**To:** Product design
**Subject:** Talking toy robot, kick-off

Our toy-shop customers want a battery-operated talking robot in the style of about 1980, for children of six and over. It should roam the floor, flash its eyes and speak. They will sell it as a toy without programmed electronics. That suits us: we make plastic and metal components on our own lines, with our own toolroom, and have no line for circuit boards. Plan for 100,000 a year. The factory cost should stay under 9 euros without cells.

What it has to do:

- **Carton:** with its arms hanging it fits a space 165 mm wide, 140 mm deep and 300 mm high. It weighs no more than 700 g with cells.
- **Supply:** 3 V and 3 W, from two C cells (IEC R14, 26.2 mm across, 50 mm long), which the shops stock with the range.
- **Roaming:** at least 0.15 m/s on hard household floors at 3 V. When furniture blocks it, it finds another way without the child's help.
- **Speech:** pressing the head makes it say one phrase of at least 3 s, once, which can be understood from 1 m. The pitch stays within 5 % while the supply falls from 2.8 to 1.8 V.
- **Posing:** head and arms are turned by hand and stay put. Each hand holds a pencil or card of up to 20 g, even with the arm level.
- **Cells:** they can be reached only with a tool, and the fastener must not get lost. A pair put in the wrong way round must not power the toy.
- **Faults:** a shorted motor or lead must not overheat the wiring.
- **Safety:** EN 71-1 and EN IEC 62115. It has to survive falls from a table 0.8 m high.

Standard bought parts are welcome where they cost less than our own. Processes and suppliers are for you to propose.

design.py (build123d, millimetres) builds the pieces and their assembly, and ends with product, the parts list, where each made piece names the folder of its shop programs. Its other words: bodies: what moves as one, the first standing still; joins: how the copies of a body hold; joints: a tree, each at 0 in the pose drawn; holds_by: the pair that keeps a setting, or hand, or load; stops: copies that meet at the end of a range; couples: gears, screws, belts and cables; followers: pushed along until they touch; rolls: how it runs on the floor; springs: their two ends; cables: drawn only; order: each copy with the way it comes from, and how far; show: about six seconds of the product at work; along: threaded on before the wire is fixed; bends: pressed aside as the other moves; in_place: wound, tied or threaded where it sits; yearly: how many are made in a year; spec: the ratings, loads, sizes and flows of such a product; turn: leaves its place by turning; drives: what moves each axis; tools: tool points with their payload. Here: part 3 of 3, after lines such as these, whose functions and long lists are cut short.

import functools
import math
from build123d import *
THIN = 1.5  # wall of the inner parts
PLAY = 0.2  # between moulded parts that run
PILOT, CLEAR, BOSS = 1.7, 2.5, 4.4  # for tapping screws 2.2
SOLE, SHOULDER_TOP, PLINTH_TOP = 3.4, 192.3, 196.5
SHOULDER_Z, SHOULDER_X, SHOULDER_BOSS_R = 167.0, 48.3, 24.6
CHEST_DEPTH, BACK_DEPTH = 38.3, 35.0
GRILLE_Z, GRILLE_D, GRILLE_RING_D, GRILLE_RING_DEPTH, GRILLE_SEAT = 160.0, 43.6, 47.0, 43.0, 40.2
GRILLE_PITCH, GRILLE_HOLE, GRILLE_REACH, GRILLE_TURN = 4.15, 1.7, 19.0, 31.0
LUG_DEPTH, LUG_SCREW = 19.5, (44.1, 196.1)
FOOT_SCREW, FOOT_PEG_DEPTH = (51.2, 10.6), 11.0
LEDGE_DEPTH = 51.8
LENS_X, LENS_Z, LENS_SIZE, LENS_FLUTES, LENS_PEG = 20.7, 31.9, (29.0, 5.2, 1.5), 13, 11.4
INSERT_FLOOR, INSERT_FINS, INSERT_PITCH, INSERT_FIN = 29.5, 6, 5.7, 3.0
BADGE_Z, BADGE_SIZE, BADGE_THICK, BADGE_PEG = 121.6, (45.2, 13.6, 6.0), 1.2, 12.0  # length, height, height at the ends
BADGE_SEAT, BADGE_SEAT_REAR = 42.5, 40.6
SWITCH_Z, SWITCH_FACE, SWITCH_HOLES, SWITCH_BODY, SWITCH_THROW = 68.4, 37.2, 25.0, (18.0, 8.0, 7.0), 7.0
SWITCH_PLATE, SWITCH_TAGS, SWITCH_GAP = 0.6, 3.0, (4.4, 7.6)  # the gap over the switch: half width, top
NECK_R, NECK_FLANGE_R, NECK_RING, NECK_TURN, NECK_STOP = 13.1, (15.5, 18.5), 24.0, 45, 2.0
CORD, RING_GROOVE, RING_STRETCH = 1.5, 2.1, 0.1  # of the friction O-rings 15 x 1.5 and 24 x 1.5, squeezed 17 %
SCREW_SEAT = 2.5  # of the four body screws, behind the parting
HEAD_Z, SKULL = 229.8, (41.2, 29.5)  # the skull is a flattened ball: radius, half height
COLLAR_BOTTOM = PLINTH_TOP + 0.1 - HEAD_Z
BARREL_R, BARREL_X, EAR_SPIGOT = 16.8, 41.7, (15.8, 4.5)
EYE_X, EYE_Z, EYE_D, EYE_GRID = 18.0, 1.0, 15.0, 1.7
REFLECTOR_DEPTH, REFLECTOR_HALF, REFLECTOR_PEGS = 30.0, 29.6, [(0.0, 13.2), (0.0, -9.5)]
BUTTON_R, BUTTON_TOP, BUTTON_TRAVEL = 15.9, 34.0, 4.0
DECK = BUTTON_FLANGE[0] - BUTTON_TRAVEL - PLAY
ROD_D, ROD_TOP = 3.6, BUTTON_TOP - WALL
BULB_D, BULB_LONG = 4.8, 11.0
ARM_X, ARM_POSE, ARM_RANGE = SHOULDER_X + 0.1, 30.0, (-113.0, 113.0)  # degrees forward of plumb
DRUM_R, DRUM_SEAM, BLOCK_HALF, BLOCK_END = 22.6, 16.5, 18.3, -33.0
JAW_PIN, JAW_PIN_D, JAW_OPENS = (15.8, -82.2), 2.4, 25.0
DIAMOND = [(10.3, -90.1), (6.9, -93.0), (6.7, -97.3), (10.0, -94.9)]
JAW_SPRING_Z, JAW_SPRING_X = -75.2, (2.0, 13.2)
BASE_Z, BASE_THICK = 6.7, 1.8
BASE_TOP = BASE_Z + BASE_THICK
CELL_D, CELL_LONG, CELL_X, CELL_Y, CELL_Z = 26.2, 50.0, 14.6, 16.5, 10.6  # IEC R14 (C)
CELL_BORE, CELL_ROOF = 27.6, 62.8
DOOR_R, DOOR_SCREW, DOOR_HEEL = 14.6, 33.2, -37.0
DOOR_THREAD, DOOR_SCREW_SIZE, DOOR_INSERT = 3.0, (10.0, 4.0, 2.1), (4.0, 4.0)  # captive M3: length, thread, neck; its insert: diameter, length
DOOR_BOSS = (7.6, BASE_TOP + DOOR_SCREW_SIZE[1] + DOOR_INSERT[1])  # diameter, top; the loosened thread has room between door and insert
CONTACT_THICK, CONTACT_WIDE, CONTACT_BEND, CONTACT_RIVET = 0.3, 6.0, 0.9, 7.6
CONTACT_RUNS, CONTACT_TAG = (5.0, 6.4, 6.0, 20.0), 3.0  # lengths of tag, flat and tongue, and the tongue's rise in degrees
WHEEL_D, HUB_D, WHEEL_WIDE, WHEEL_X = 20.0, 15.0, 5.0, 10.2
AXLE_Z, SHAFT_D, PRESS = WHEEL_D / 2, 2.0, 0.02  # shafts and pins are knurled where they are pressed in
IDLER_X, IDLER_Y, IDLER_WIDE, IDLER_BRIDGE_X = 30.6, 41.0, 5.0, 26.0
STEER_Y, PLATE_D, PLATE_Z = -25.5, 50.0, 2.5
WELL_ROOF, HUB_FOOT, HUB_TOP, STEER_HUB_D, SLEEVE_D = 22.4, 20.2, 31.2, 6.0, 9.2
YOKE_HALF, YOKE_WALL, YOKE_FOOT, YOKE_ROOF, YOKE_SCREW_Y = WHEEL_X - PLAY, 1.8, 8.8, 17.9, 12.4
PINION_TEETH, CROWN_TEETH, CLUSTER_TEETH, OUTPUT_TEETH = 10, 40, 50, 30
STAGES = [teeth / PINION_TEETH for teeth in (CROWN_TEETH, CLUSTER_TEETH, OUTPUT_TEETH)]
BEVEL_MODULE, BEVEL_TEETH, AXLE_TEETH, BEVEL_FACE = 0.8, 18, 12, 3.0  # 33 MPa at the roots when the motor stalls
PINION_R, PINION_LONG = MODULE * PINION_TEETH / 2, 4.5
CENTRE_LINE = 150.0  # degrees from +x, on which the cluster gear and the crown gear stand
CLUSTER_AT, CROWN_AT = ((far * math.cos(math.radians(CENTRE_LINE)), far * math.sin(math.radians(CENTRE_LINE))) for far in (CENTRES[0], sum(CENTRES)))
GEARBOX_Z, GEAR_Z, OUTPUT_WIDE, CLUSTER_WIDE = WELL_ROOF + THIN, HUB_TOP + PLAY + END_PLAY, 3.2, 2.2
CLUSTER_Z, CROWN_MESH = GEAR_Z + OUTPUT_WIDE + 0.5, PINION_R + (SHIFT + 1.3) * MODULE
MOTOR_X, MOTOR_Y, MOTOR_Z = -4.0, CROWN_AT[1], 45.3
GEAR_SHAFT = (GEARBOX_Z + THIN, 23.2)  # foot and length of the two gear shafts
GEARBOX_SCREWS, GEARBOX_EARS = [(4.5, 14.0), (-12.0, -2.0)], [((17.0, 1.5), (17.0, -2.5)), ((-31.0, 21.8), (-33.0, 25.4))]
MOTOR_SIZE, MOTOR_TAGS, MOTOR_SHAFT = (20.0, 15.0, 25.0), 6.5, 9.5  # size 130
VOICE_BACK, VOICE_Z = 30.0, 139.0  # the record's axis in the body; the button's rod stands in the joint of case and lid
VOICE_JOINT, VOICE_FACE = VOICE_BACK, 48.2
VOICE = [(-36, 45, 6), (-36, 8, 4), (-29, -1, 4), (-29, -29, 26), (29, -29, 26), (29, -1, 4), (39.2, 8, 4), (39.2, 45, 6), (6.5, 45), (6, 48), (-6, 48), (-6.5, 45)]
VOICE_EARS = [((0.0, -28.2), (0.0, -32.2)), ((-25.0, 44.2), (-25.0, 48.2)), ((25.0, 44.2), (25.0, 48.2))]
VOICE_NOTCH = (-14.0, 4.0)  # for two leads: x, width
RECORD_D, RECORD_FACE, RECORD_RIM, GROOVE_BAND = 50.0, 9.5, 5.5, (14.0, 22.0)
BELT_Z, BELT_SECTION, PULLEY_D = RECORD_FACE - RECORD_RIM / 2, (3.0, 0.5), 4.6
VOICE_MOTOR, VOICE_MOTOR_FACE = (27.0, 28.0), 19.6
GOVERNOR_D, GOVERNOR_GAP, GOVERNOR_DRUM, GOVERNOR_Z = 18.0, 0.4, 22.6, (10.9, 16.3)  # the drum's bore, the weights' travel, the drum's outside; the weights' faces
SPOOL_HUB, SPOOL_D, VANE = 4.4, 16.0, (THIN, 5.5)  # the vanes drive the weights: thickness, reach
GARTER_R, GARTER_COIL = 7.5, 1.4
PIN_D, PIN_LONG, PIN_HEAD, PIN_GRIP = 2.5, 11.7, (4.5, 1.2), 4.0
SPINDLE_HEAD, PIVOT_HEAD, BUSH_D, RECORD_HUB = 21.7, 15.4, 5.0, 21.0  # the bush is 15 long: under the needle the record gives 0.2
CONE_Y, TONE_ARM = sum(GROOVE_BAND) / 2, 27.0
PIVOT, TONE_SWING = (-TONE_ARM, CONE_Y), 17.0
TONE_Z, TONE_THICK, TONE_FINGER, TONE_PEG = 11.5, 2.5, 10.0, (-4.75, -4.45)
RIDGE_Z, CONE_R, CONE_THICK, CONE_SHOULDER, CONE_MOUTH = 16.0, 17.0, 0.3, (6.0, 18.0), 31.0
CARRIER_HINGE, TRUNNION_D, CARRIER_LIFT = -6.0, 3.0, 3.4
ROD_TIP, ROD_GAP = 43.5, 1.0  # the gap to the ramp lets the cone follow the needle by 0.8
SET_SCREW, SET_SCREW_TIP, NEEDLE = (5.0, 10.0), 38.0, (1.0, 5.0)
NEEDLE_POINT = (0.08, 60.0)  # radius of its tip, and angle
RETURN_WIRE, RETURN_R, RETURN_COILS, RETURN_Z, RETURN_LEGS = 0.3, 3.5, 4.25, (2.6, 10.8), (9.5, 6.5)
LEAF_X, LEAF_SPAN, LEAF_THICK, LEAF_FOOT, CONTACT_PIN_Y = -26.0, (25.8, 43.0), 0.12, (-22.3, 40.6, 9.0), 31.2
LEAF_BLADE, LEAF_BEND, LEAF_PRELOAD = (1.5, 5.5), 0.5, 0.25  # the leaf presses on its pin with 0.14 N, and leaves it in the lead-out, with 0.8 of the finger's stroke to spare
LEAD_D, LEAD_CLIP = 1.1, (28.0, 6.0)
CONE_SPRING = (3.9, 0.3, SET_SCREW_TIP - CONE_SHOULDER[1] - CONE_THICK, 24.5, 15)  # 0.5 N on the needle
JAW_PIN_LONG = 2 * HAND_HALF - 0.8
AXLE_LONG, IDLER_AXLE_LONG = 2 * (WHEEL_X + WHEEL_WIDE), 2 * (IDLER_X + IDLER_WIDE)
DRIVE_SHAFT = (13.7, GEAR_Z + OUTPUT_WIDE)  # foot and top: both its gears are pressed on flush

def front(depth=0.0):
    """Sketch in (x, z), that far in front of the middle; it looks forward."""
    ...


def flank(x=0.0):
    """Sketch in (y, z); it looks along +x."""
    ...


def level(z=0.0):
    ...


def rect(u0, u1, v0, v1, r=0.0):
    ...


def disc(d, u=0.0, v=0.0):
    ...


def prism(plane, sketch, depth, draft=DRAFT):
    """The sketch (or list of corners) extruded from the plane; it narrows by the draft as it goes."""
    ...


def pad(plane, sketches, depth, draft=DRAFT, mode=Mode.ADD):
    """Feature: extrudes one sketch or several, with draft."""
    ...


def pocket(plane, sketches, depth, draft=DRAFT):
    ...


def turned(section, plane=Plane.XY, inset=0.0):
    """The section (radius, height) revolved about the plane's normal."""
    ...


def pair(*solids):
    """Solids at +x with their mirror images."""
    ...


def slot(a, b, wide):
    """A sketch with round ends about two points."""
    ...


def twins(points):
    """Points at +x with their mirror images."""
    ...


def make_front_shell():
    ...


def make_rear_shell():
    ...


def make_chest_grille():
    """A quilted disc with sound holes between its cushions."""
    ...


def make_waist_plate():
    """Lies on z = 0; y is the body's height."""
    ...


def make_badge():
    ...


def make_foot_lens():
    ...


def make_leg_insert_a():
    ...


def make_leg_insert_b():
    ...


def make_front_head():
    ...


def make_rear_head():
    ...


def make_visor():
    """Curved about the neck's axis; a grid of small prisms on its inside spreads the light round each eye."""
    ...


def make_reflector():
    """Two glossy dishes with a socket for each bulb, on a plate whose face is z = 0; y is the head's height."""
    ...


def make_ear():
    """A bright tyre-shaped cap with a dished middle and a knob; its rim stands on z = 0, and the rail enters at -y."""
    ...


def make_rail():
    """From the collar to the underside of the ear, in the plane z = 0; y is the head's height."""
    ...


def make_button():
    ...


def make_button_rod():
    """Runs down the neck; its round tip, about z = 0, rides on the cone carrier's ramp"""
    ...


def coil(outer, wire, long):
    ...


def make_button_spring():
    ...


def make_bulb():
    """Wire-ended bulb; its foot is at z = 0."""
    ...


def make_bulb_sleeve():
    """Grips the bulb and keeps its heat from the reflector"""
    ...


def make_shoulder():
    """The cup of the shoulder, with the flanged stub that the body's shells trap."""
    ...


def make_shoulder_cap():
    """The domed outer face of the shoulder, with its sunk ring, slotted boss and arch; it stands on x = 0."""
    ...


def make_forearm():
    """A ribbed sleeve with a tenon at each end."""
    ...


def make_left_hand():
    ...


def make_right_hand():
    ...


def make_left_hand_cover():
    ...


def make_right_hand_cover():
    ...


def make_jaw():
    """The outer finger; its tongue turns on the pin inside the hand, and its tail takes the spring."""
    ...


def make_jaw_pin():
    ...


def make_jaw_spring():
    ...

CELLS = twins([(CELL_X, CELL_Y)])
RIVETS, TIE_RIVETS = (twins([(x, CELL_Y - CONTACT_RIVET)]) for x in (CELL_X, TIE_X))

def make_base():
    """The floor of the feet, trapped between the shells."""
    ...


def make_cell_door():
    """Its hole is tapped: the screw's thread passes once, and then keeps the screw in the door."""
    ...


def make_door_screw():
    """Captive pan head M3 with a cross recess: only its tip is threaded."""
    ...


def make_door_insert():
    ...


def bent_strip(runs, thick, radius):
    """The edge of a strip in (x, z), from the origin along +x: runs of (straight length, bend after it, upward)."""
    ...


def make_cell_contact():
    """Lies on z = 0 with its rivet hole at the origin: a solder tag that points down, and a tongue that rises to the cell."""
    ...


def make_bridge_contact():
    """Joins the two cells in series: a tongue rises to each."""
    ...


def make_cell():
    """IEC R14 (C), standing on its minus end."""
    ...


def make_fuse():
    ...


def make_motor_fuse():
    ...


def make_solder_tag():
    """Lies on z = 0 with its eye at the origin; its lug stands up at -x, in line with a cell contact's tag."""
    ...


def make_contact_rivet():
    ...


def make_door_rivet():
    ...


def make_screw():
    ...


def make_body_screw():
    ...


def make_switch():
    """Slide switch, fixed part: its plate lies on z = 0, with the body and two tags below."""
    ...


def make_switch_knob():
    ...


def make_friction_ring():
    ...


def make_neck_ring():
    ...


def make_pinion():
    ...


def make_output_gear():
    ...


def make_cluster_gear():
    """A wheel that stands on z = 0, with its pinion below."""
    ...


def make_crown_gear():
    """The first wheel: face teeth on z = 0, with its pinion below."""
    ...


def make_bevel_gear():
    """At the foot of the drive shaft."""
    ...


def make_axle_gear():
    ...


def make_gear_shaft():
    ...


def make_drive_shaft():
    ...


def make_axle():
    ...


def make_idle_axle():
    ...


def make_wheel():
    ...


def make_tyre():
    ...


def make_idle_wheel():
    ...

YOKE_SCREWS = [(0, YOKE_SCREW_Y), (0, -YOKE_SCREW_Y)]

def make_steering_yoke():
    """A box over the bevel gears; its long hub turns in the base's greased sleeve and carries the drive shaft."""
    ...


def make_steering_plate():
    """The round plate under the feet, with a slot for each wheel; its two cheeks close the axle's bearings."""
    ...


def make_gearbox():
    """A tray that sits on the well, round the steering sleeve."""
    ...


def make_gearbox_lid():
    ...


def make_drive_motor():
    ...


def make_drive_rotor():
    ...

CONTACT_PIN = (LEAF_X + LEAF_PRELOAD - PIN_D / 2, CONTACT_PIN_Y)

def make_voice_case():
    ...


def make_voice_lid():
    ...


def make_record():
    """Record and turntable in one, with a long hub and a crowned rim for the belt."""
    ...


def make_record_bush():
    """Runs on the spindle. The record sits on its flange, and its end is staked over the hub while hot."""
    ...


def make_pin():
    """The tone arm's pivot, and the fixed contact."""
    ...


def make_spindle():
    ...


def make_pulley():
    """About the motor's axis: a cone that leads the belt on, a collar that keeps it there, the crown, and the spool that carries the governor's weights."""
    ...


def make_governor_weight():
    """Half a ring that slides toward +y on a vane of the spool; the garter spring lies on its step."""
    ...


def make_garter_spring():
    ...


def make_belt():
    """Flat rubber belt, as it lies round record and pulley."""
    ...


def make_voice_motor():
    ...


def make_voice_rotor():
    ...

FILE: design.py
def make_tone_arm():
    """About its pivot, along +x: the finger works the end contact, the tail takes the return spring, and the cone lies on the hump."""
    tail = Vector(*TONE_PEG).rotate(Axis.Z, -TONE_SWING / 2)
    with BuildPart() as arm:
        pad(level(TONE_Z), [slot((0, 0), (TONE_ARM, 0), 4), slot((0, 0), (0, TONE_FINGER - 1), 2), slot((0, 0), (tail.X, tail.Y), 2.6), disc(5.6)], TONE_THICK, 0)
        pad(level(TONE_Z), disc(5), -1.45, 0)
        pad(level(TONE_Z + TONE_THICK), disc(5), PIVOT_HEAD - PLAY - TONE_Z - TONE_THICK, 0)
        pad(level(TONE_Z), disc(1.6, tail.X, tail.Y), -2.5, 0)
        pad(flank(TONE_ARM - 1.4), [(-1.4, TONE_Z + 1), (1.4, TONE_Z + 1), (1.2, RIDGE_Z, 1.1), (-1.2, RIDGE_Z, 1.1)], 2.8, 0)
        pocket(level(), disc(PIN_D + PLAY), RIDGE_Z, 0)
        pocket(level(), disc(NEEDLE[0] - PRESS, TONE_ARM, 0), RECORD_FACE + NEEDLE[1], 0)
    return arm.part


def needle_point():
    """In (radius, height): the tip, where its ball meets the cone, and where the cone meets the shank."""
    ball, half, r = NEEDLE_POINT[0], math.radians(NEEDLE_POINT[1] / 2), NEEDLE[0] / 2
    touch = (ball * math.cos(half), ball * (1 - math.sin(half)))
    return [(0, 0), touch, (r, touch[1] + (r - touch[0]) / math.tan(half))]


def make_needle():
    """Its tip, at z = 0, is a polished ball that lies on both flanks of the groove, and rides out once the cone is lifted."""
    (tip, touch, shoulder), r, long = needle_point(), NEEDLE[0] / 2, NEEDLE[1]
    with BuildPart() as needle:
        with BuildSketch(Plane.XZ):
            with BuildLine():
                TangentArc(tip, touch, tangent=(1, 0))
                Polyline(touch, shoulder, (r, long - 0.2), (r - 0.1, long), (0, long), tip)
            make_face()
        revolve(axis=Axis.Z)
    return needle.part


def return_spring_path():
    """About the pivot: one leg from its rest, the coils clockwise upward, the other leg to the tone arm's peg."""
    low, high = RETURN_Z
    coils = Edge.make_helix((high - low) / RETURN_COILS, high - low, RETURN_R, center=(0, 0, low), lefthand=True)
    return [Edge.make_line(coils @ 0 + (0, RETURN_LEGS[0], 0), coils @ 0), coils, Edge.make_line(coils @ 1, coils @ 1 - (RETURN_LEGS[1], 0, 0))]


def make_return_spring():
    path = return_spring_path()
    with BuildPart() as spring:
        sweep(Plane(path[0] @ 0, z_dir=path[0] % 0) * disc(RETURN_WIRE), Wire(path), transition=Transition.TRANSFORMED)
    return spring.part


def cone_form(inset=0.0, mouth=CONE_MOUTH):
    """The outside of the cone, or its inside: a ridge across its tip spans the whole groove band."""
    r, z = CONE_SHOULDER
    flare = (CONE_R - r) / (CONE_MOUTH - z)
    side = inset * math.hypot(1, flare)
    with BuildPart() as form:
        add(turned([(0, z + inset), (r + flare * inset - side, z + inset, 0.6), (r + flare * (mouth - z) - side, mouth), (0, mouth)]))
        pad(level(z + 0.5), slot((0, -3.9), (0, 3.9), 3.2 - 2 * inset), RIDGE_Z + inset - z - 0.5, 10)
    return form.solid()


def make_cone():
    with BuildPart() as cone:
        add(cone_form())
        add(cone_form(CONE_THICK, CONE_MOUTH + 1), mode=Mode.SUBTRACT)
    return cone.part


def carrier_ramp():
    """The lug on which the rod's tip presses at 45 degrees, in (y, z)."""
    touch = (ROD_D / 2 + ROD_GAP) * math.sqrt(2) + VOICE_JOINT - ROD_TIP
    return [(36, VOICE_JOINT + 1), (36, 37.2 + touch), (37.2, 37.2 + touch), (44, 44 + touch), (44, 45.4 + touch), (41, 45.4 + touch)]


def make_cone_carrier():
    """A hinged ring in which the cone is cemented."""
    low = VOICE_JOINT - 1
    with BuildPart() as carrier:
        pad(level(low), [disc(2 * CONE_R + 4, 0, CONE_Y), rect(-26.7, 26.7, CARRIER_HINGE - 2, CARRIER_HINGE + 2)], 2, 0)
        pad(level(low), [slot((side * 19, CARRIER_HINGE), (side * 14, CONE_Y - 10.8), 3.4) for side in (1, -1)], 2, 0)
        add(pair(prism(flank(25), disc(TRUNNION_D, CARRIER_HINGE, VOICE_JOINT), 4.2, 0)))
        pad(flank(-1.9), carrier_ramp(), 3.8, 0)
        add(Pos(0, CONE_Y, -0.03) * cone_form(0, CONE_MOUTH + 0.1), mode=Mode.SUBTRACT)
    return carrier.part


def make_cone_spring():
    return coil(*CONE_SPRING[:3])


def make_set_screw():
    d, long = SET_SCREW
    with BuildPart() as screw:
        add(turned([(0, -long), (d / 2 - 0.6, -long), (d / 2, 0.6 - long), (d / 2, 0), (0, 0)]))
        with BuildSketch():
            RegularPolygon(d / 4, 6, major_radius=False)
        extrude(amount=-2, mode=Mode.SUBTRACT)
    return screw.part


def make_contact_leaf():
    """The blade of the end contact stands on edge beside its foot, whose screw hole is at the origin."""
    reach, y0, y1 = LEAF_FOOT[0] - LEAF_X, LEAF_SPAN[0] - LEAF_FOOT[1], LEAF_SPAN[1] - LEAF_FOOT[1]
    corner = LEAF_BEND + LEAF_THICK
    with BuildPart() as leaf:
        add(Rot(0, 0, 180) * prism(front(-y1), bent_strip([(reach - corner, 90), (LEAF_BLADE[1] - corner, 0)], LEAF_THICK, LEAF_BEND), 2 * y1, 0))
        pad(level(), rect(0, y1, -y1, y1), LEAF_THICK, 0)
        pad(flank(-reach), rect(y0, y1, *LEAF_BLADE), LEAF_THICK, 0)
        pocket(level(), disc(CLEAR), LEAF_THICK, 0)
    return leaf.part


# ---------------------------------------------------------------- Where things stand
def on(plane):
    return plane.location


ROUND = Rot(0, 0, 180)  # turns what is built facing forward to the back, and an arm's piece to the other side
OVER = Rot(180, 0, 0)
BOTH_WAYS = (Location(), ROUND)
AT_HEAD = Pos(0, 0, HEAD_Z)
HANDS = [Pos(side * ARM_X, 0, SHOULDER_Z) * Rot(-ARM_POSE, 0, 0) for side in (1, -1)]  # the robot's left, then its right
ARMS = [HANDS[0], HANDS[1] * ROUND]
AT_BULBS = [AT_HEAD * on(front(REFLECTOR_DEPTH)) * Pos(side * EYE_X, EYE_Z, -BULB_LONG) for side in (1, -1)]
AT_SWITCH = ROUND * Pos(0, 0, SWITCH_Z) * on(front(SWITCH_FACE))
AT_CONTACTS = [on(Plane((x, y, CELL_ROOF), x_dir=(0, 1, 0), z_dir=(0, 0, -1))) for x, y in RIVETS]  # plus, minus
TAG_END = (-CONTACT_RUNS[1] / 2 - CONTACT_BEND - CONTACT_THICK / 2, 0, -CONTACT_BEND - CONTACT_RUNS[0])
AT_FUSES = [Pos((place * Pos(*TAG_END)).position) * Pos(0, -CONTACT_THICK / 2 - 0.25, -3) * way for place, way in zip(AT_CONTACTS, (ROUND, Location()))]  # one lead laps each contact's tag
AT_TIES = [Pos(x, y, CELL_ROOF + THIN) * Rot(0, 0, 90) for x, y in TIE_RIVETS]
AT_DRIVE = Pos(0, STEER_Y, 0)
AT_AXLE = AT_DRIVE * Pos(0, 0, AXLE_Z)
AT_IDLER = Pos(0, IDLER_Y, AXLE_Z)
AT_MOTOR = AT_DRIVE * on(Plane((MOTOR_X, MOTOR_Y, MOTOR_Z), x_dir=(0, 1, 0), z_dir=(-1, 0, 0)))
AT_VOICE = Pos(0, 0, VOICE_Z) * on(front(-VOICE_BACK))
AT_VOICE_MOTOR = AT_VOICE * on(Plane((*VOICE_MOTOR, VOICE_MOTOR_FACE), x_dir=(0, 1, 0), z_dir=(0, 0, -1)))
AT_PULLEY = AT_VOICE * Pos(*VOICE_MOTOR)
GARTER_Z = GOVERNOR_Z[1] - PLAY - GARTER_COIL / 2
AT_TONE_ARM = AT_VOICE * Pos(*PIVOT) * Rot(0, 0, TONE_SWING / 2)

# Each gear is turned so that its teeth stand in the gaps of the next.
GAP_TURN = 180 / PINION_TEETH
CLUSTER_TURN = (CENTRE_LINE + GAP_TURN + CENTRE_LINE * STAGES[2]) % (2 * GAP_TURN)
CROWN_TURN = (CENTRE_LINE + GAP_TURN + (CENTRE_LINE - CLUSTER_TURN) * STAGES[1]) % (2 * GAP_TURN)
MOTOR_TURN = 90 + GAP_TURN - CROWN_TURN * STAGES[0]


if __name__ == "__main__":
    badge, lens, insert_a, insert_b, ear, rail, bulb = make_badge(), make_foot_lens(), make_leg_insert_a(), make_leg_insert_b(), make_ear(), make_rail(), make_bulb()
    shoulder, cap, forearm, jaw, jaw_pin, jaw_spring = make_shoulder(), make_shoulder_cap(), make_forearm(), make_jaw(), make_jaw_pin(), make_jaw_spring()
    friction_ring, screw, body_screw, cell, contact, contact_rivet = make_friction_ring(), make_screw(), make_body_screw(), make_cell(), make_cell_contact(), make_contact_rivet()

    gear_shaft, drive_wheel, tyre, idle_wheel, pin, bulb_sleeve = make_gear_shaft(), make_wheel(), make_tyre(), make_idle_wheel(), make_pin(), make_bulb_sleeve()
    solder_tag, weight = make_solder_tag(), make_governor_weight()
    assembly = Compound(children=[
        Location() * make_front_shell(),  # Front shell-1
        ROUND * make_rear_shell(),  # Rear shell-1
        *[ROUND * on(front(SCREW_SEAT)) * Pos(x, z) * body_screw for x, z in twins([LUG_SCREW, FOOT_SCREW])],  # Body screw
        Pos(0, 0, GRILLE_Z) * on(front(GRILLE_SEAT)) * Rot(0, 0, GRILLE_TURN) * make_chest_grille(),  # Chest grille-1
        on(front(CHEST_DEPTH)) * make_waist_plate(),  # Waist plate-1
        Pos(0, 0, BADGE_Z) * on(front(BADGE_SEAT)) * badge,  # Badge-1
        ROUND * Pos(0, 0, BADGE_Z) * on(front(BADGE_SEAT_REAR)) * badge,  # Badge-2
        *[Pos(side * LENS_X, 0, LENS_Z) * on(front(LEDGE_DEPTH)) * lens for side in (1, -1)],  # Foot lens
        *[way * on(front(INSERT_FLOOR)) * insert_a for way in BOTH_WAYS],  # Leg insert A
        *[way * on(front(INSERT_FLOOR)) * insert_b for way in BOTH_WAYS],  # Leg insert B
        AT_SWITCH * make_switch(),  # Switch-1
        AT_SWITCH * Pos(-SWITCH_THROW / 2, 0, 0) * make_switch_knob(),  # Switch knob-1
        *[AT_SWITCH * Pos(x, 0, SWITCH_PLATE) * screw for x in (SWITCH_HOLES / 2, -SWITCH_HOLES / 2)],  # Screw

        AT_HEAD * make_front_head(),  # Front head-1
        AT_HEAD * ROUND * make_rear_head(),  # Rear head-1
        AT_HEAD * make_visor(),  # Visor-1
        AT_HEAD * on(front(REFLECTOR_DEPTH)) * make_reflector(),  # Reflector-1
        *[place * bulb for place in AT_BULBS],  # Bulb
        *[place * bulb_sleeve for place in AT_BULBS],  # Bulb sleeve
        *[AT_HEAD * way * on(flank(BARREL_X)) * ear for way in BOTH_WAYS],  # Ear
        *[AT_HEAD * way * on(front()) * rail for way in BOTH_WAYS],  # Rail
        AT_HEAD * make_button(),  # Button-1
        Pos(0, 0, VOICE_Z + ROD_TIP) * make_button_rod(),  # Button rod-1
        AT_HEAD * Pos(0, 0, DECK) * make_button_spring(),  # Button spring-1
        AT_HEAD * Pos(0, 0, COLLAR_BOTTOM - 0.2 - RING_GROOVE / 2) * make_neck_ring(),  # Neck ring-1

        *[arm * shoulder for arm in ARMS],  # Shoulder
        *[arm * on(flank(-RING_GROOVE / 2)) * friction_ring for arm in ARMS],  # Friction ring
        *[arm * Pos(DRUM_SEAM, 0, 0) * cap for arm in ARMS],  # Shoulder cap
        *[arm * forearm for arm in ARMS],  # Forearm
        HANDS[0] * make_left_hand(),  # Left hand-1
        HANDS[1] * make_right_hand(),  # Right hand-1
        HANDS[0] * make_left_hand_cover(),  # Left hand cover-1
        HANDS[1] * make_right_hand_cover(),  # Right hand cover-1
        *[arm * jaw for arm in ARMS],  # Jaw
        *[arm * Pos(JAW_PIN[0], 0, JAW_PIN[1]) * on(front(-JAW_PIN_LONG / 2)) * jaw_pin for arm in ARMS],  # Jaw pin
        *[arm * Pos(0, 0, JAW_SPRING_Z) * on(flank(JAW_SPRING_X[0])) * jaw_spring for arm in ARMS],  # Jaw spring

        Location() * make_base(),  # Base-1
        Location() * make_cell_door(),  # Cell door-1
        Pos(DOOR_SCREW, CELL_Y, BASE_Z) * OVER * make_door_screw(),  # Door screw-1
        Pos(DOOR_SCREW, CELL_Y, DOOR_BOSS[1]) * make_door_insert(),  # Door insert-1
        Pos(*CELLS[0], CELL_Z) * cell,  # Cell-1
        Pos(*CELLS[1], CELL_Z + CELL_LONG) * OVER * cell,  # Cell-2
        *[place * contact for place in AT_CONTACTS],  # Cell contact
        *[Pos(x, y, CELL_ROOF + THIN) * contact_rivet for x, y in RIVETS],  # Contact rivet
        *[place * solder_tag for place in AT_TIES],  # Solder tag
        *[place * Pos(0, 0, CONTACT_THICK) * contact_rivet for place in AT_TIES],  # Contact rivet
        AT_FUSES[0] * make_fuse(),  # Fuse-1
        AT_FUSES[1] * make_motor_fuse(),  # Motor fuse-1
        Pos(0, CELL_Y, BASE_TOP) * make_bridge_contact(),  # Bridge contact-1
        Pos(0, CELL_Y, BASE_Z) * OVER * make_door_rivet(),  # Door rivet-1
        AT_IDLER * on(flank(-IDLER_AXLE_LONG / 2)) * make_idle_axle(),  # Idle axle-1
        *[AT_IDLER * way * on(flank(IDLER_X)) * idle_wheel for way in BOTH_WAYS],  # Idle wheel

        AT_DRIVE * make_gearbox(),  # Gearbox-1
        *[AT_DRIVE * Pos(x, y, WELL_ROOF) * OVER * screw for x, y in GEARBOX_SCREWS],  # Screw
        AT_DRIVE * make_gearbox_lid(),  # Gearbox lid-1
        *[AT_DRIVE * Pos(*hole, MOTOR_Z + THIN) * screw for _, hole in GEARBOX_EARS],  # Screw
        AT_MOTOR * make_drive_motor(),  # Drive motor-1
        AT_MOTOR * make_drive_rotor(),  # Drive rotor-1
        AT_MOTOR * Pos(0, 0, MOTOR_SHAFT - PINION_LONG) * Rot(0, 0, MOTOR_TURN) * make_pinion(),  # Pinion-1
        AT_DRIVE * Pos(*CROWN_AT, MOTOR_Z - CROWN_MESH) * Rot(0, 0, CROWN_TURN) * make_crown_gear(),  # Crown gear-1
        AT_DRIVE * Pos(*CLUSTER_AT, CLUSTER_Z) * Rot(0, 0, CLUSTER_TURN) * make_cluster_gear(),  # Cluster gear-1
        *[AT_DRIVE * Pos(x, y, GEAR_SHAFT[0]) * gear_shaft for x, y in (CROWN_AT, CLUSTER_AT)],  # Gear shaft
        AT_DRIVE * Pos(0, 0, GEAR_Z) * make_output_gear(),  # Output gear-1
        AT_DRIVE * Pos(0, 0, DRIVE_SHAFT[0]) * make_drive_shaft(),  # Drive shaft-1
        AT_AXLE * make_bevel_gear(),  # Bevel gear-1
        AT_DRIVE * make_steering_yoke(),  # Steering yoke-1
        AT_DRIVE * make_steering_plate(),  # Steering plate-1
        *[AT_DRIVE * Pos(x, y, YOKE_FOOT - THIN) * OVER * screw for x, y in YOKE_SCREWS],  # Screw
        AT_AXLE * on(flank(-AXLE_LONG / 2)) * make_axle(),  # Axle-1
        AT_AXLE * ROUND * on(flank()) * Rot(0, 0, 180 / AXLE_TEETH) * make_axle_gear(),  # Axle gear-1
        *[AT_AXLE * way * on(flank(WHEEL_X)) * drive_wheel for way in BOTH_WAYS],  # Wheel
        *[AT_AXLE * way * on(flank(WHEEL_X)) * tyre for way in BOTH_WAYS],  # Tyre

        AT_VOICE * make_voice_case(),  # Voice case-1
        AT_VOICE * make_voice_lid(),  # Voice lid-1
        *[AT_VOICE * Pos(*hole, VOICE_JOINT + THIN) * screw for _, hole in VOICE_EARS],  # Screw
        AT_VOICE * make_record(),  # Record-1
        AT_VOICE * make_record_bush(),  # Record bush-1
        AT_VOICE * Pos(0, 0, SPINDLE_HEAD) * make_spindle(),  # Spindle-1
        *[AT_VOICE * Pos(*at, PIVOT_HEAD) * pin for at in (PIVOT, CONTACT_PIN)],  # Pin
        AT_VOICE_MOTOR * make_voice_motor(),  # Voice motor-1
        AT_VOICE_MOTOR * make_voice_rotor(),  # Voice rotor-1
        AT_PULLEY * make_pulley(),  # Pulley-1
        *[AT_PULLEY * way * weight for way in BOTH_WAYS],  # Governor weight
        AT_PULLEY * Pos(0, 0, GARTER_Z) * make_garter_spring(),  # Garter spring-1
        AT_VOICE * Pos(0, 0, BELT_Z) * make_belt(),  # Belt-1
        AT_TONE_ARM * make_tone_arm(),  # Tone arm-1
        AT_TONE_ARM * Pos(TONE_ARM, 0, RECORD_FACE) * make_needle(),  # Needle-1
        AT_VOICE * Pos(*PIVOT) * make_return_spring(),  # Return spring-1
        AT_VOICE * Pos(0, CONE_Y) * make_cone(),  # Cone-1
        AT_VOICE * make_cone_carrier(),  # Cone carrier-1
        AT_VOICE * Pos(0, CONE_Y, CONE_SHOULDER[1] + CONE_THICK) * make_cone_spring(),  # Cone spring-1
        AT_VOICE * Pos(0, CONE_Y, SET_SCREW_TIP + SET_SCREW[1]) * make_set_screw(),  # Set screw-1
        AT_VOICE * Pos(*LEAF_FOOT) * make_contact_leaf(),  # Contact leaf-1
        AT_VOICE * Pos(*LEAF_FOOT) * Pos(0, 0, LEAF_THICK) * screw,  # Screw
    ])


# ---------------------------------------------------------------- The product
WHITE, BLUE, RED_ORANGE, NATURAL, BLACK = "#f1eee2 plastic", "#16386b plastic", "#d8401c plastic", "#e8e4d4 plastic", "#26262a plastic"
MADE = [  # material, finish, pieces
    ("ABS", WHITE, ["Front shell", "Rear shell", "Chest grille", "Front head", "Rear head", "Button rod", "Shoulder", "Shoulder cap", "Left hand", "Right hand",
                    "Left hand cover", "Right hand cover", "Jaw", "Base", "Cell door", "Steering plate", "Wheel", "Idle wheel"]),
    ("ABS", BLUE, ["Waist plate", "Leg insert A", "Leg insert B", "Forearm"]),
    ("ABS", "#12a0c8 plastic", ["Badge"]),
    ("ABS", "#f2a810 plastic", ["Button"]),
    ("ABS", "chrome", ["Ear", "Rail"]),
    ("ABS", "#8c0810 plastic", ["Reflector"]),
    ("ABS", RED_ORANGE, ["Voice case", "Voice lid", "Cone carrier"]),
    ("PS", "#c00010 clear plastic", ["Visor"]),
    ("PS", "#b01218 plastic", ["Foot lens"]),
    ("PVC", BLACK, ["Record"]),
    ("PS", NATURAL, ["Cone"]),
    ("acetal (POM)", NATURAL, ["Gearbox", "Gearbox lid", "Steering yoke", "Pinion", "Crown gear", "Cluster gear", "Output gear", "Bevel gear", "Axle gear", "Pulley", "Record bush", "Tone arm"]),
    ("rubber NR", "black rubber", ["Tyre"]),
    ("cold-heading steel C10C", "nickel", ["Jaw pin", "Gear shaft", "Drive shaft", "Axle", "Idle axle"]),
    ("brass C260", "brass", ["Pin", "Spindle"]),
    ("zinc", "zinc", ["Governor weight"]),
    ("stainless steel 304", "stainless steel", ["Button spring", "Jaw spring", "Cone spring", "Return spring"]),
    ("phosphor bronze", "nickel", ["Cell contact", "Contact leaf"]),
    ("stainless spring steel 301", "nickel", ["Bridge contact"]),
    ("steel C45", "steel", ["Needle"]),
]
FLAGS = {**{name: {"flexible": True} for name in ("Cell contact", "Bridge contact", "Contact leaf", "Return spring")}, "Record bush": {"set": True}}
DRIVE_MOTOR, SLOW_MOTOR = "DC motor size 130, 3 V 0.4 A, 7000 rpm, knurled shaft", "DC motor size 130, 3 V 0.3 A, 6 ohm, 7500 rpm free, knurled shaft"
SLIDE_SWITCH = "slide switch, on-off, 12 V 3 A"
BOUGHT = {
    "Screw": {"bought": "TAPPING 2.2x6.5"},
    "Body screw": {"bought": "TAPPING 2.2x9.5"},
    "Door screw": {"bought": "captive pan head screw M3 x 10, necked as DIN 7964", "finish": "zinc steel", "material": "steel", "grams": 0.7,
                   "threads": [{"male": True, "d": DOOR_THREAD, "pitch": 0.5, "from": [0, 0, DOOR_SCREW_SIZE[1] - DOOR_SCREW_SIZE[0]], "to": [0, 0, -DOOR_SCREW_SIZE[0]]}]},
    "Door insert": {"bought": "INSERT M3x4"},
    "Set screw": {"bought": "ISO4026 M5x10"},  # sets the needle's force, and is then locked with a drop of lacquer
    **{name: {"bought": "semi-tubular rivet DIN 6791 2 x 3", "finish": "brass", "material": "brass", "grams": 0.12, "set": True} for name in ("Contact rivet", "Door rivet")},
    "Friction ring": {"bought": "ORING 15x1.5"},
    "Neck ring": {"bought": "ORING 24x1.5"},  # fitted with silicone grease
    "Cell": {"bought": "C cell R14 1.5 V", "finish": "dark grey paint", "material": "steel", "grams": 67},
    "Bulb": {"bought": "self-flashing wire-ended lamp bulb 3 V 0.15 A", "finish": "clear", "material": "glass", "grams": 0.4},  # outlasts the motors' brushes, and is soldered in for life
    "Bulb sleeve": {"bought": "silicone tube 4 x 6, 4.5 long", "finish": "#d8d8d0 rubber", "material": "silicone", "grams": 0.08},
    "Fuse": {"bought": "resettable PTC fuse MF-R110, 30 V, holds 1.1 A, trips at 2.2 A", "finish": "#d8a018 plastic", "material": "epoxy", "grams": 0.4},
    "Motor fuse": {"bought": "resettable PTC fuse MF-R050, 60 V, holds 0.5 A, trips at 1 A", "finish": "#d8a018 plastic", "material": "epoxy", "grams": 0.3},
    "Solder tag": {"bought": "solder tag, bent, eye 2.1", "finish": "tin", "material": "brass", "grams": 0.08},
    "Switch": {"bought": SLIDE_SWITCH, "finish": "blackened steel", "material": "steel", "grams": 3},
    "Switch knob": {"bought": SLIDE_SWITCH, "finish": "#c81e1e plastic", "material": "ABS", "grams": 0.3},
    "Drive motor": {"bought": DRIVE_MOTOR, "finish": "zinc steel", "material": "steel", "grams": 16},
    "Drive rotor": {"bought": DRIVE_MOTOR, "finish": "steel", "material": "steel", "grams": 0.9},
    "Voice motor": {"bought": SLOW_MOTOR, "finish": "zinc steel", "material": "steel", "grams": 16},
    "Voice rotor": {"bought": SLOW_MOTOR, "finish": "steel", "material": "steel", "grams": 0.9},
    "Garter spring": {"bought": "garter spring 1.4 x 0.2, 39 long, with a screw-in end, 0.34 N as fitted", "finish": "stainless steel", "material": "stainless steel 304", "grams": 0.18, "flexible": True},
    "Belt": {"bought": "flat rubber belt 3 x 0.5, 165 long", "finish": "black rubber", "material": "rubber", "grams": 0.3},  # stretched 7 %
}
X, Y, Z = [1, 0, 0], [0, 1, 0], [0, 0, 1]
LEFT, RIGHT, FORE, AFT, ABOVE, BELOW = X, [-1, 0, 0], [0, -1, 0], Y, Z, [0, 0, -1]


def copies(name, *numbers):
    return [f"{name}-{n}" for n in numbers]


def firsts(*names):
    return [f"{name}-1" for name in names]


def point(place, *local):
    return [round(v, 3) for v in (place * Pos(*local)).position]


def direction(place, *local):
    return [round(v, 5) for v in (place * Pos(*local)).position - place.position]


def hinge(name, on_body, moves, at, axis, **more):
    return {"name": name, "type": "hinge", "on": on_body, "moves": moves, "at": at, "axis": axis, **more}


def joined(how, piece, *others):
    return [[other, piece, how] for other in others]


def put(names, way=None, travel=30):
    return {"put": names if isinstance(names, list) else [names], **({"from": way, "travel": travel} if way else {})}


def lead(colour, *points):
    """A stranded lead through points on the body; a point given as ("head", point) turns with the head."""
    points = [p if isinstance(p[0], str) else ("body", p) for p in points]
    places = [Vector(*p) for _, p in points]
    runs = [(b - a).normalized() for a, b in zip(places, places[1:])]
    ways = [(a + b).normalized() for a, b in zip([runs[0], *runs], [*runs, runs[-1]])]
    return {"d": LEAD_D, "finish": f"{colour} plastic", "through": [[body, list(p), [round(v, 3) for v in way]] for (body, p), way in zip(points, ways)]}


SIDES = [("left", "Left", 1, ARMS[0], HANDS[0]), ("right", "Right", 2, ARMS[1], HANDS[1])]
SHOULDER_RANGE = [a - ARM_POSE for a in ARM_RANGE]

# Terminals and the ways of the leads
FUSED, DRIVE_RETURN = (point(place, TAG_END[0], 0, -TAG_END[2] - THIN) for place in AT_TIES)
MINUS = point(AT_CONTACTS[1], *TAG_END)
SWITCH_IN, SWITCH_OUT = (point(AT_SWITCH, x, 1.5, -SWITCH_BODY[2] - 3.5) for x in (-SWITCH_TAGS, SWITCH_TAGS))
DRIVE_TAGS, VOICE_TAGS = ([point(place, x, 0, -MOTOR_SIZE[2] - 4.5) for x in (MOTOR_TAGS, -MOTOR_TAGS)] for place in (AT_MOTOR, AT_VOICE_MOTOR))
LAMP_TAGS = [[("head", point(place, x, 0, -3)) for x in (1.2, -1.2)] for place in AT_BULBS]
LEAF_TAG, PIN_TAG = point(AT_VOICE, LEAF_X + LEAF_THICK, LEAF_FOOT[1], LEAF_FOOT[2] + LEAF_BLADE[1]), point(AT_VOICE, *CONTACT_PIN, PIVOT_HEAD + PIN_HEAD[1])
NOTCH_X, NOTCH_Z = VOICE_NOTCH[0], VOICE_Z + VOICE[0][1]


def clipped(side, layer):
    """Upward through a clip on the voice unit's lid, in which the leads lie one on another."""
    return [point(AT_VOICE, side * LEAD_CLIP[0], LEAD_CLIP[1] + rise, VOICE_FACE + (layer + 0.7) * (LEAD_D + 0.1)) for rise in (-20, -4, 4, 30)]


def arm_steps(side, Side, n, arm, hand):
    back, out, down = direction(hand, 0, 1, 0), direction(arm, 1, 0, 0), direction(arm, 0, 0, -1)
    return {"group": f"{side} arm", "steps": [
        put(f"{Side} hand-1"), put(f"Jaw-{n}", back, 40), put(f"Jaw spring-{n}", back), put(f"{Side} hand cover-1", back, 20), put(f"Jaw pin-{n}", back, 40),
        put(f"Forearm-{n}", [-v for v in down], 15), put(f"Shoulder-{n}", [-v for v in down], 15), put(f"Shoulder cap-{n}", out, 10),
        put(f"Friction ring-{n}", [-v for v in out], 15)]}


product = {
    "name": "Battery-operated talking toy robot",
    "yearly": 100000,
    "pieces": {**{name: {"folder": name.lower().replace(" ", "_"), "material": material, "finish": finish, **FLAGS.get(name, {})}
                  for material, finish, names in MADE for name in names}, **BOUGHT},
    "bodies": {
        "body": firsts("Rear shell", "Front shell", "Base"),
        "head": [*firsts("Front head", "Rear head", "Visor", "Reflector", "Button spring", "Neck ring"), *(c for name in ("Bulb", "Bulb sleeve", "Ear", "Rail") for c in copies(name, 1, 2))],
        "button": firsts("Button", "Button rod"),
        **{f"{side} arm": [f"Shoulder-{n}", f"Friction ring-{n}", f"Shoulder cap-{n}", f"Forearm-{n}", f"{Side} hand-1", f"{Side} hand cover-1", f"Jaw pin-{n}", f"Jaw spring-{n}"] for side, Side, n, *_ in SIDES},
        **{f"{side} jaw": [f"Jaw-{n}"] for side, _, n, *_ in SIDES},
        "slider": ["Switch knob-1"],
        "steering plate": [*firsts("Steering yoke", "Steering plate"), *copies("Screw", 7, 8)],
        "wheels": [*firsts("Axle", "Axle gear"), *copies("Wheel", 1, 2), *copies("Tyre", 1, 2)],
        "drive shaft": firsts("Drive shaft", "Bevel gear", "Output gear"),
        "cluster": ["Cluster gear-1", "Gear shaft-2"],
        "crown": ["Crown gear-1", "Gear shaft-1"],
        "drive rotor": firsts("Drive rotor", "Pinion"),
        "idle wheels": ["Idle axle-1", *copies("Idle wheel", 1, 2)],
        "record": firsts("Record", "Record bush"),
        "voice rotor": firsts("Voice rotor", "Pulley", "Garter spring"),
        **{f"weight {n}": [f"Governor weight-{n}"] for n in (1, 2)},
        "tone arm": firsts("Tone arm", "Needle"),
        "cone": firsts("Cone carrier", "Cone"),
    },
    "joins": [
        *joined("glue", "Front shell-1", *firsts("Chest grille", "Waist plate", "Leg insert A", "Leg insert B"), *copies("Foot lens", 1, 2)),
        *joined("glue", "Waist plate-1", "Badge-1"), *joined("glue", "Rear shell-1", "Badge-2", "Leg insert A-2", "Leg insert B-2"),
        *joined("glue", "Front head-1", *firsts("Rear head", "Visor", "Reflector"), *copies("Ear", 1, 2)), *joined("glue", "Rear head-1", *copies("Ear", 1, 2)),
        *(j for n in (1, 2) for j in joined("press", f"Bulb sleeve-{n}", f"Bulb-{n}", "Reflector-1")), *joined("press", "Base-1", "Door insert-1"),
        *joined("solder", "Fuse-1", "Cell contact-1", "Solder tag-1"), *joined("solder", "Motor fuse-1", "Cell contact-2", "Solder tag-2"),
        *joined("glue", "Button-1", "Button rod-1"), *joined("glue", "Cone carrier-1", "Cone-1"),
        *(j for _, Side, n, *_ in SIDES for j in (*joined("glue", f"Shoulder-{n}", f"Shoulder cap-{n}", f"Forearm-{n}"), *joined("glue", f"{Side} hand-1", f"{Side} hand cover-1", f"Forearm-{n}"),
                                                  *joined("press", f"Jaw pin-{n}", f"{Side} hand-1", f"{Side} hand cover-1"), *joined("glue", f"Ear-{n}", f"Rail-{n}"))),
        *(j for n in (1, 2) for j in joined("press", f"Wheel-{n}", f"Tyre-{n}")),  # a tyre is stretched over its rim, and grips by its own tension
        *joined("press", "Axle-1", "Axle gear-1", *copies("Wheel", 1, 2)), *joined("press", "Idle axle-1", *copies("Idle wheel", 1, 2)),
        *joined("press", "Drive shaft-1", "Bevel gear-1", "Output gear-1"), *joined("press", "Gear shaft-1", "Crown gear-1"), *joined("press", "Gear shaft-2", "Cluster gear-1"),
        *joined("press", "Drive rotor-1", "Pinion-1"), *joined("press", "Voice rotor-1", "Pulley-1"),
        *joined("press", "Voice case-1", "Spindle-1", *copies("Pin", 1, 2)), *joined("press", "Tone arm-1", "Needle-1"), *joined("stake", "Record-1", "Record bush-1"),
    ],
    "joints": [
        # A differential: while the plate keeps its heading, the drive shaft turns the wheels; when they are held, it turns the plate.
        # The plate's hub runs in the base's sleeve, and the shaft in the hub. The plate is listed on the shaft, since the wheels follow the turn of the one against the other
        hinge("drive shaft", "body", "drive shaft", [0, STEER_Y, GEAR_Z], Z),
        hinge("steering", "drive shaft", "steering plate", [0, STEER_Y, HUB_FOOT], Z),
        hinge("wheels", "steering plate", "wheels", point(AT_AXLE), X),
        hinge("cluster", "body", "cluster", point(AT_DRIVE, *CLUSTER_AT, CLUSTER_Z), Z),
        hinge("crown", "body", "crown", point(AT_DRIVE, *CROWN_AT, CLUSTER_Z), Z),
        hinge("drive rotor", "body", "drive rotor", point(AT_MOTOR), X),
        hinge("idle wheels", "body", "idle wheels", point(AT_IDLER), X),
        *(hinge(f"{side} shoulder", "body", f"{side} arm", point(arm), RIGHT, range=SHOULDER_RANGE, holds_by=[f"Friction ring-{n}", "Rear shell-1"]) for side, _, n, arm, _ in SIDES),
        *(hinge(f"{side} jaw", f"{side} arm", f"{side} jaw", point(arm, JAW_PIN[0], 0, JAW_PIN[1]), direction(arm, 0, -1, 0), range=[0, JAW_OPENS]) for side, _, n, arm, _ in SIDES),
        hinge("neck", "body", "head", [0, 0, PLINTH_TOP], Z, range=[-NECK_TURN, NECK_TURN], holds_by=["Neck ring-1", "Rear shell-1"]),
        {"name": "button", "type": "slide", "on": "head", "moves": "button", "at": point(AT_HEAD, 0, 0, BUTTON_TOP), "axis": BELOW, "range": [0, BUTTON_TRAVEL]},
        {"name": "switch", "type": "slide", "on": "body", "moves": "slider", "at": point(AT_SWITCH), "axis": RIGHT, "range": [0, SWITCH_THROW]},
        hinge("record", "body", "record", point(AT_VOICE, 0, 0, RECORD_FACE), Y),
        hinge("voice rotor", "body", "voice rotor", point(AT_VOICE_MOTOR), Y),
        *({"name": f"governor {n}", "type": "slide", "on": "voice rotor", "moves": f"weight {n}", "at": point(AT_PULLEY * way, 0, VANE[1] / 2, sum(GOVERNOR_Z) / 2),
           "axis": direction(AT_PULLEY * way, 0, 1, 0), "range": [0, GOVERNOR_GAP], "holds_by": "load"} for n, way in enumerate(BOTH_WAYS, 1)),
        hinge("tone arm", "body", "tone arm", point(AT_TONE_ARM, 0, 0, TONE_Z), Y, range=[0, TONE_SWING]),
        hinge("cone", "body", "cone", point(AT_VOICE, 0, CARRIER_HINGE, VOICE_JOINT), X, range=[0, CARRIER_LIFT]),
    ],
    "stops": [
        *({"joint": f"{side} jaw", "at": at, "between": [f"Jaw-{n}", f"{Side} hand-1"]} for side, Side, n, *_ in SIDES for at in (0, JAW_OPENS)),
        *({"joint": "neck", "at": at, "between": ["Rear head-1", "Rear shell-1"]} for at in (-NECK_TURN, NECK_TURN)),
        *({"joint": "button", "at": at, "between": ["Button-1", "Rear head-1"]} for at in (0, BUTTON_TRAVEL)),
        *({"joint": "switch", "at": at, "between": ["Switch knob-1", "Switch-1"]} for at in (0, SWITCH_THROW)),
        *({"joint": f"governor {n}", "at": at, "between": [f"Governor weight-{n}", other]} for n in (1, 2) for at, other in ((0, "Pulley-1"), (GOVERNOR_GAP, "Voice case-1"))),
        *({"joint": "tone arm", "at": at, "between": ["Tone arm-1", "Voice case-1"]} for at in (0, TONE_SWING)),
        *({"joint": f"{side} shoulder", "at": at, "between": [f"Shoulder-{n}", shell]} for side, _, n, *_ in SIDES for at, shell in zip(SHOULDER_RANGE, ["Rear shell-1", "Front shell-1"])),
    ],
    "couples": [
        {"follows": "wheels", "drive": "steering", "ratio": -BEVEL_TEETH / AXLE_TEETH, "between": ["Axle gear-1", "Bevel gear-1"]},
        {"follows": "cluster", "drive": "drive shaft", "ratio": -STAGES[2], "between": ["Cluster gear-1", "Output gear-1"]},
        {"follows": "crown", "drive": "cluster", "ratio": -STAGES[1], "between": ["Crown gear-1", "Cluster gear-1"]},
        {"follows": "drive rotor", "drive": "crown", "ratio": STAGES[0], "between": ["Pinion-1", "Crown gear-1"]},
        {"follows": "voice rotor", "drive": "record", "between": ["Pulley-1", "Record-1"], "belt": "Belt-1"},
    ],
    "followers": [{"joint": "cone", "between": ["Cone carrier-1", "Button rod-1"], "toward": -1}],
    "bends": [["Contact leaf-1", "Tone arm-1"], *(["Garter spring-1", weight] for weight in copies("Governor weight", 1, 2))],
    "springs": [
        {"copy": "Button spring-1", "from": ["head", point(AT_HEAD, 0, 0, DECK)], "to": ["button", point(AT_HEAD, 0, 0, ROD_TOP)]},
        *({"copy": f"Jaw spring-{n}", "from": [f"{side} arm", point(arm, JAW_SPRING_X[0], 0, JAW_SPRING_Z)], "to": [f"{side} jaw", point(arm, JAW_SPRING_X[1], 0, JAW_SPRING_Z)]} for side, _, n, arm, _ in SIDES),
        {"copy": "Cone spring-1", "from": ["body", point(AT_VOICE, 0, CONE_Y, SET_SCREW_TIP)], "to": ["cone", point(AT_VOICE, 0, CONE_Y, CONE_SHOULDER[1] + CONE_THICK)]},
        {"copy": "Return spring-1", "from": ["body", point(AT_VOICE * Pos(*PIVOT), RETURN_R, RETURN_LEGS[0], RETURN_Z[0])],
         "to": ["tone arm", point(AT_VOICE * Pos(*PIVOT), -RETURN_LEGS[1], -RETURN_R, RETURN_Z[1])]},
    ],
    "rolls": {"along": FORE, "wheels": [["wheels", "Tyre-1", "Tyre-2"], ["idle wheels", "Idle wheel-1", "Idle wheel-2"]], "driven_by": "wheels"},
    "drives": [
        {"joint": "drive shaft", "by": firsts("Drive motor", "Drive rotor"), "rated": 0.04, "peak": 0.11, "speed": round(7000 * 6 / math.prod(STAGES))},  # 0.025 N m and 175 rpm at the wheels
        {"joint": "record", "by": firsts("Voice motor", "Voice rotor"), "rated": 0.005, "peak": 0.011, "speed": 1450},  # the needle drags with 0.003 N m; at the peak the belt slips
    ],
    "tools": [{"on": f"{Side} hand-1", "at": point(arm, DIAMOND[1][0], 0, DIAMOND[3][1]), "payload_kg": 0.02} for _, Side, _, arm, _ in SIDES],

    # Supply: one rail of 3 V, 1 A with everything running and 1.6 A as the drive starts, from two C cells in series. It needs no board and no driver.
    #   plus -> fuse, 1.1 A -> slide switch (the stop, 3 A), which feeds three branches:
    #     drive motor, 0.4 A -> motor fuse, 0.5 A, which a shorted motor trips; a jammed one draws 0.8 A, which it bears and the fuse may let pass -> minus
    #     both self-flashing lamps in parallel, 0.3 A -> minus
    #     contact leaf and pin, which the tone arm parts at the record's end -> voice motor, 0.15 to 0.3 A -> minus
    # The leads are 11 x 0.16 copper, good for 2.5 A, and are soldered to the tags, as in all toys of this kind.
    "cables": [
        lead("red", FUSED, (7, 10, 71), (4, 19, 71), SWITCH_IN),
        lead("orange", SWITCH_OUT, (-1, 17, 72), (1, 2, 71), (8, -4, 68), (26, -7, 58), (30, -7, 49), DRIVE_TAGS[0]),
        lead("blue", DRIVE_TAGS[1], (30, -20, 49), (23, -18, 60), (-3, -7, 71), (-7, 0, 71), DRIVE_RETURN),
        lead("orange", SWITCH_OUT, (-8, 19, 76), (-22, 6, 88), (-25, -12, 100), *clipped(-1, 0), (-17, -17, 187.5), (-6, -5, 190), (-5, -4, 197),
             ("head", (-5, -4, 212)), ("head", (-15, -9, 227)), LAMP_TAGS[1][0]),
        lead("black", LAMP_TAGS[1][1], ("head", (-18, -8, 227)), ("head", (-6.5, -1.5, 212)), (-6.5, -2.5, 197), (-8, -3.5, 189), (-19, -18.5, 187), *clipped(-1, 1)[::-1],
             (-27, -13, 98), (-21, 3, 76), MINUS),
        lead("orange", LAMP_TAGS[1][0], ("head", (-11, -10, 233)), ("head", (13, -10, 233)), LAMP_TAGS[0][0]),
        lead("black", LAMP_TAGS[1][1], ("head", (-13, -8, 236)), ("head", (11, -8, 236)), LAMP_TAGS[0][1]),
        lead("orange", SWITCH_OUT, (-6, 18, 78), (-18, 9, 92), (-22, -15, 102), *clipped(-1, 2), (-23, -20, 186), (-19, -9, 187.5), (NOTCH_X - 1, -1, 187.5), (NOTCH_X - 1, 1.5, NOTCH_Z),
             (NOTCH_X - 2, 4, 178), (-22, 11, 178), LEAF_TAG),
        lead("yellow", PIN_TAG, (-24, 8, 171), (NOTCH_X, 3, 176), (NOTCH_X + 1, 1.5, NOTCH_Z), (NOTCH_X + 2, -2, 187.5), (-8, -13, 188.3), (4, -19, 188), (20, -24, 184), (27, -23.5, 176), VOICE_TAGS[0]),
        lead("black", VOICE_TAGS[1], (28, -22.5, 156), *clipped(1, 2)[2::-1], (16, -17, 98), (-12, -2, 72), MINUS),
    ],
    # Leads are soldered on the bench to the switch, the lamps, the leaf and the contact pin before these are fitted, and to the other tags before the front shell goes on.
    # Gears, shafts and the steering hub are greased
    "order": [
        {"group": "axle", "steps": [put("Axle-1"), put("Axle gear-1", RIGHT), put("Wheel-1", LEFT, 10), put("Wheel-2", RIGHT, 10), put("Tyre-1", LEFT, 10), put("Tyre-2", RIGHT, 10)]},
        {"group": "drive shaft", "steps": [put("Drive shaft-1"), put("Output gear-1", ABOVE, 10)]},
        {"group": "cluster", "steps": [put("Gear shaft-2"), put("Cluster gear-1", BELOW, 15)]},
        {"group": "crown", "steps": [put("Gear shaft-1"), put("Crown gear-1", ABOVE, 20)]},
        {"group": "drive motor", "steps": [put(firsts("Drive motor", "Drive rotor")), put("Pinion-1", RIGHT, 10)]},
        {"group": "chassis", "steps": [
            put("Base-1"), put("Door insert-1", ABOVE, 60), put(copies("Cell contact", 1, 2), BELOW, 70), put(copies("Solder tag", 1, 2), ABOVE, 10),
            put(copies("Contact rivet", 1, 2, 3, 4), ABOVE, 10), put(firsts("Fuse", "Motor fuse"), ABOVE, 10),
            put("Idle axle-1", LEFT, 80), put("Idle wheel-1", LEFT, 15), put("Idle wheel-2", RIGHT, 15),
            put("Gearbox-1", ABOVE), put(copies("Screw", 3, 4), BELOW), put("Steering yoke-1", BELOW, 35), put("@drive shaft", ABOVE, 40),
            # the bevel gear is pressed on against an anvil that stands on the shaft's top, in the open gearbox
            put("Bevel gear-1", BELOW, 20), put("@axle", BELOW), put("Steering plate-1", BELOW), put(copies("Screw", 7, 8), BELOW),
            put("@cluster", ABOVE), put("@crown", ABOVE), put("@drive motor", ABOVE), put("Gearbox lid-1", ABOVE), put(copies("Screw", 5, 6), ABOVE)]},
        {"group": "voice motor", "steps": [
            put(firsts("Voice motor", "Voice rotor")), put("Pulley-1", AFT, 10), put("Governor weight-1", ABOVE, 10), put("Governor weight-2", BELOW, 10),
            {"put": ["Garter spring-1"], "in_place": "wound"}]},  # laid round the weights, and its tapered end screwed into the other
        {"group": "record", "steps": [put("Record-1"), put("Record bush-1", AFT, 20)]},
        {"group": "tone arm", "steps": [put("Tone arm-1"), put("Needle-1", AFT, 10)]},
        {"group": "cone", "steps": [put("Cone carrier-1"), put("Cone-1", FORE, 20)]},
        {"group": "voice", "steps": [
            put("Voice case-1"), put("@record", FORE), put("Spindle-1", FORE), put("@voice motor", FORE),
            {"put": ["Belt-1"], "in_place": "wound"},  # laid round the record, then drawn over the pulley's cone through the window in the floor
            put("Contact leaf-1", FORE), put("Screw-12", FORE), put("Return spring-1", FORE), put("@tone arm", FORE), put(copies("Pin", 1, 2), FORE),
            put("@cone", FORE), put("Voice lid-1", FORE), put(copies("Screw", 9, 10, 11), FORE), put("Cone spring-1", FORE), put("Set screw-1", FORE)]},
        {"group": "button", "steps": [put("Button-1"), put("Button rod-1", BELOW, 15), put("Button spring-1", BELOW, 90)]},
        {"group": "lamps", "steps": [put("Reflector-1"), put(copies("Bulb sleeve", 1, 2), AFT, 10), put(copies("Bulb", 1, 2), AFT, 15)]},
        {"group": "head", "steps": [
            put("Front head-1"), put("Visor-1", FORE, 20), put("@lamps", AFT, 40), put("@button", AFT), put("Rear head-1", AFT),
            {"group": "left ear", "steps": [put("Ear-1"), put("Rail-1", BELOW, 10)]}, put("@left ear", LEFT, 15),
            {"group": "right ear", "steps": [put("Ear-2"), put("Rail-2", BELOW, 10)]}, put("@right ear", RIGHT, 15), put("Neck ring-1", BELOW)]},
        {"group": "head and voice", "steps": [put("@voice"), put("@head", ABOVE)]},
        *(arm_steps(*side) for side in SIDES),
        {"group": "front", "steps": [put("Front shell-1"), put([*firsts("Chest grille", "Waist plate", "Leg insert A", "Leg insert B"), *copies("Foot lens", 1, 2)], FORE), put("Badge-1", FORE, 10)]},
        {"group": "door", "steps": [put("Cell door-1"), put("Bridge contact-1", ABOVE, 10), put("Door rivet-1", BELOW, 10)]},
        put("Rear shell-1"), put(["Badge-2", "Leg insert A-2", "Leg insert B-2"], AFT), put(firsts("Switch", "Switch knob"), AFT), put(copies("Screw", 1, 2), AFT),
        put("@chassis", FORE, 70), put("@head and voice", FORE, 60), put("@left arm", FORE), put("@right arm", FORE), put("@front", FORE, 80), put(copies("Body screw", 1, 2, 3, 4), AFT),
        put(copies("Cell", 1, 2), BELOW, 65), {"put": ["@door"], "turn": {"at": [DOOR_HEEL, CELL_Y, BASE_Z], "axis": Y, "angle": 15}, "path": [[3, 0, -0.8], [0, 0, -30]]}, put("Door screw-1", BELOW),
    ],
    "show": [
        {"move": {"switch": SWITCH_THROW}, "seconds": 0.3}, {"light": True, "seconds": 0.3}, {"move": {"record": 1080, "tone arm": TONE_SWING}, "seconds": 0.6, "steady": True},
        {"move": {"drive shaft": 720, "steering": -720}, "seconds": 1.1, "steady": True}, {"move": {"drive shaft": 1080}, "seconds": 0.7, "steady": True},
        {"move": {"left shoulder": 70, "right shoulder": 45, "neck": 35}, "seconds": 1}, {"move": {"left jaw": JAW_OPENS, "right jaw": JAW_OPENS}, "seconds": 0.4},
        {"move": {"left jaw": 0, "right jaw": 0, "neck": -20}, "seconds": 0.6},
        {"move": {"button": BUTTON_TRAVEL}, "seconds": 0.3}, {"move": {"tone arm": 0}, "seconds": 0.1}, {"move": {"button": 0}, "seconds": 0.2},
        {"move": {"record": 2160, "tone arm": TONE_SWING}, "seconds": 0.9, "steady": True},
    ],
    "spec": {"size": [147, 124, 264], "volts": 3, "watts": 3, "grams": 595},  # the mass is an estimate: 460 and two cells of 67
}
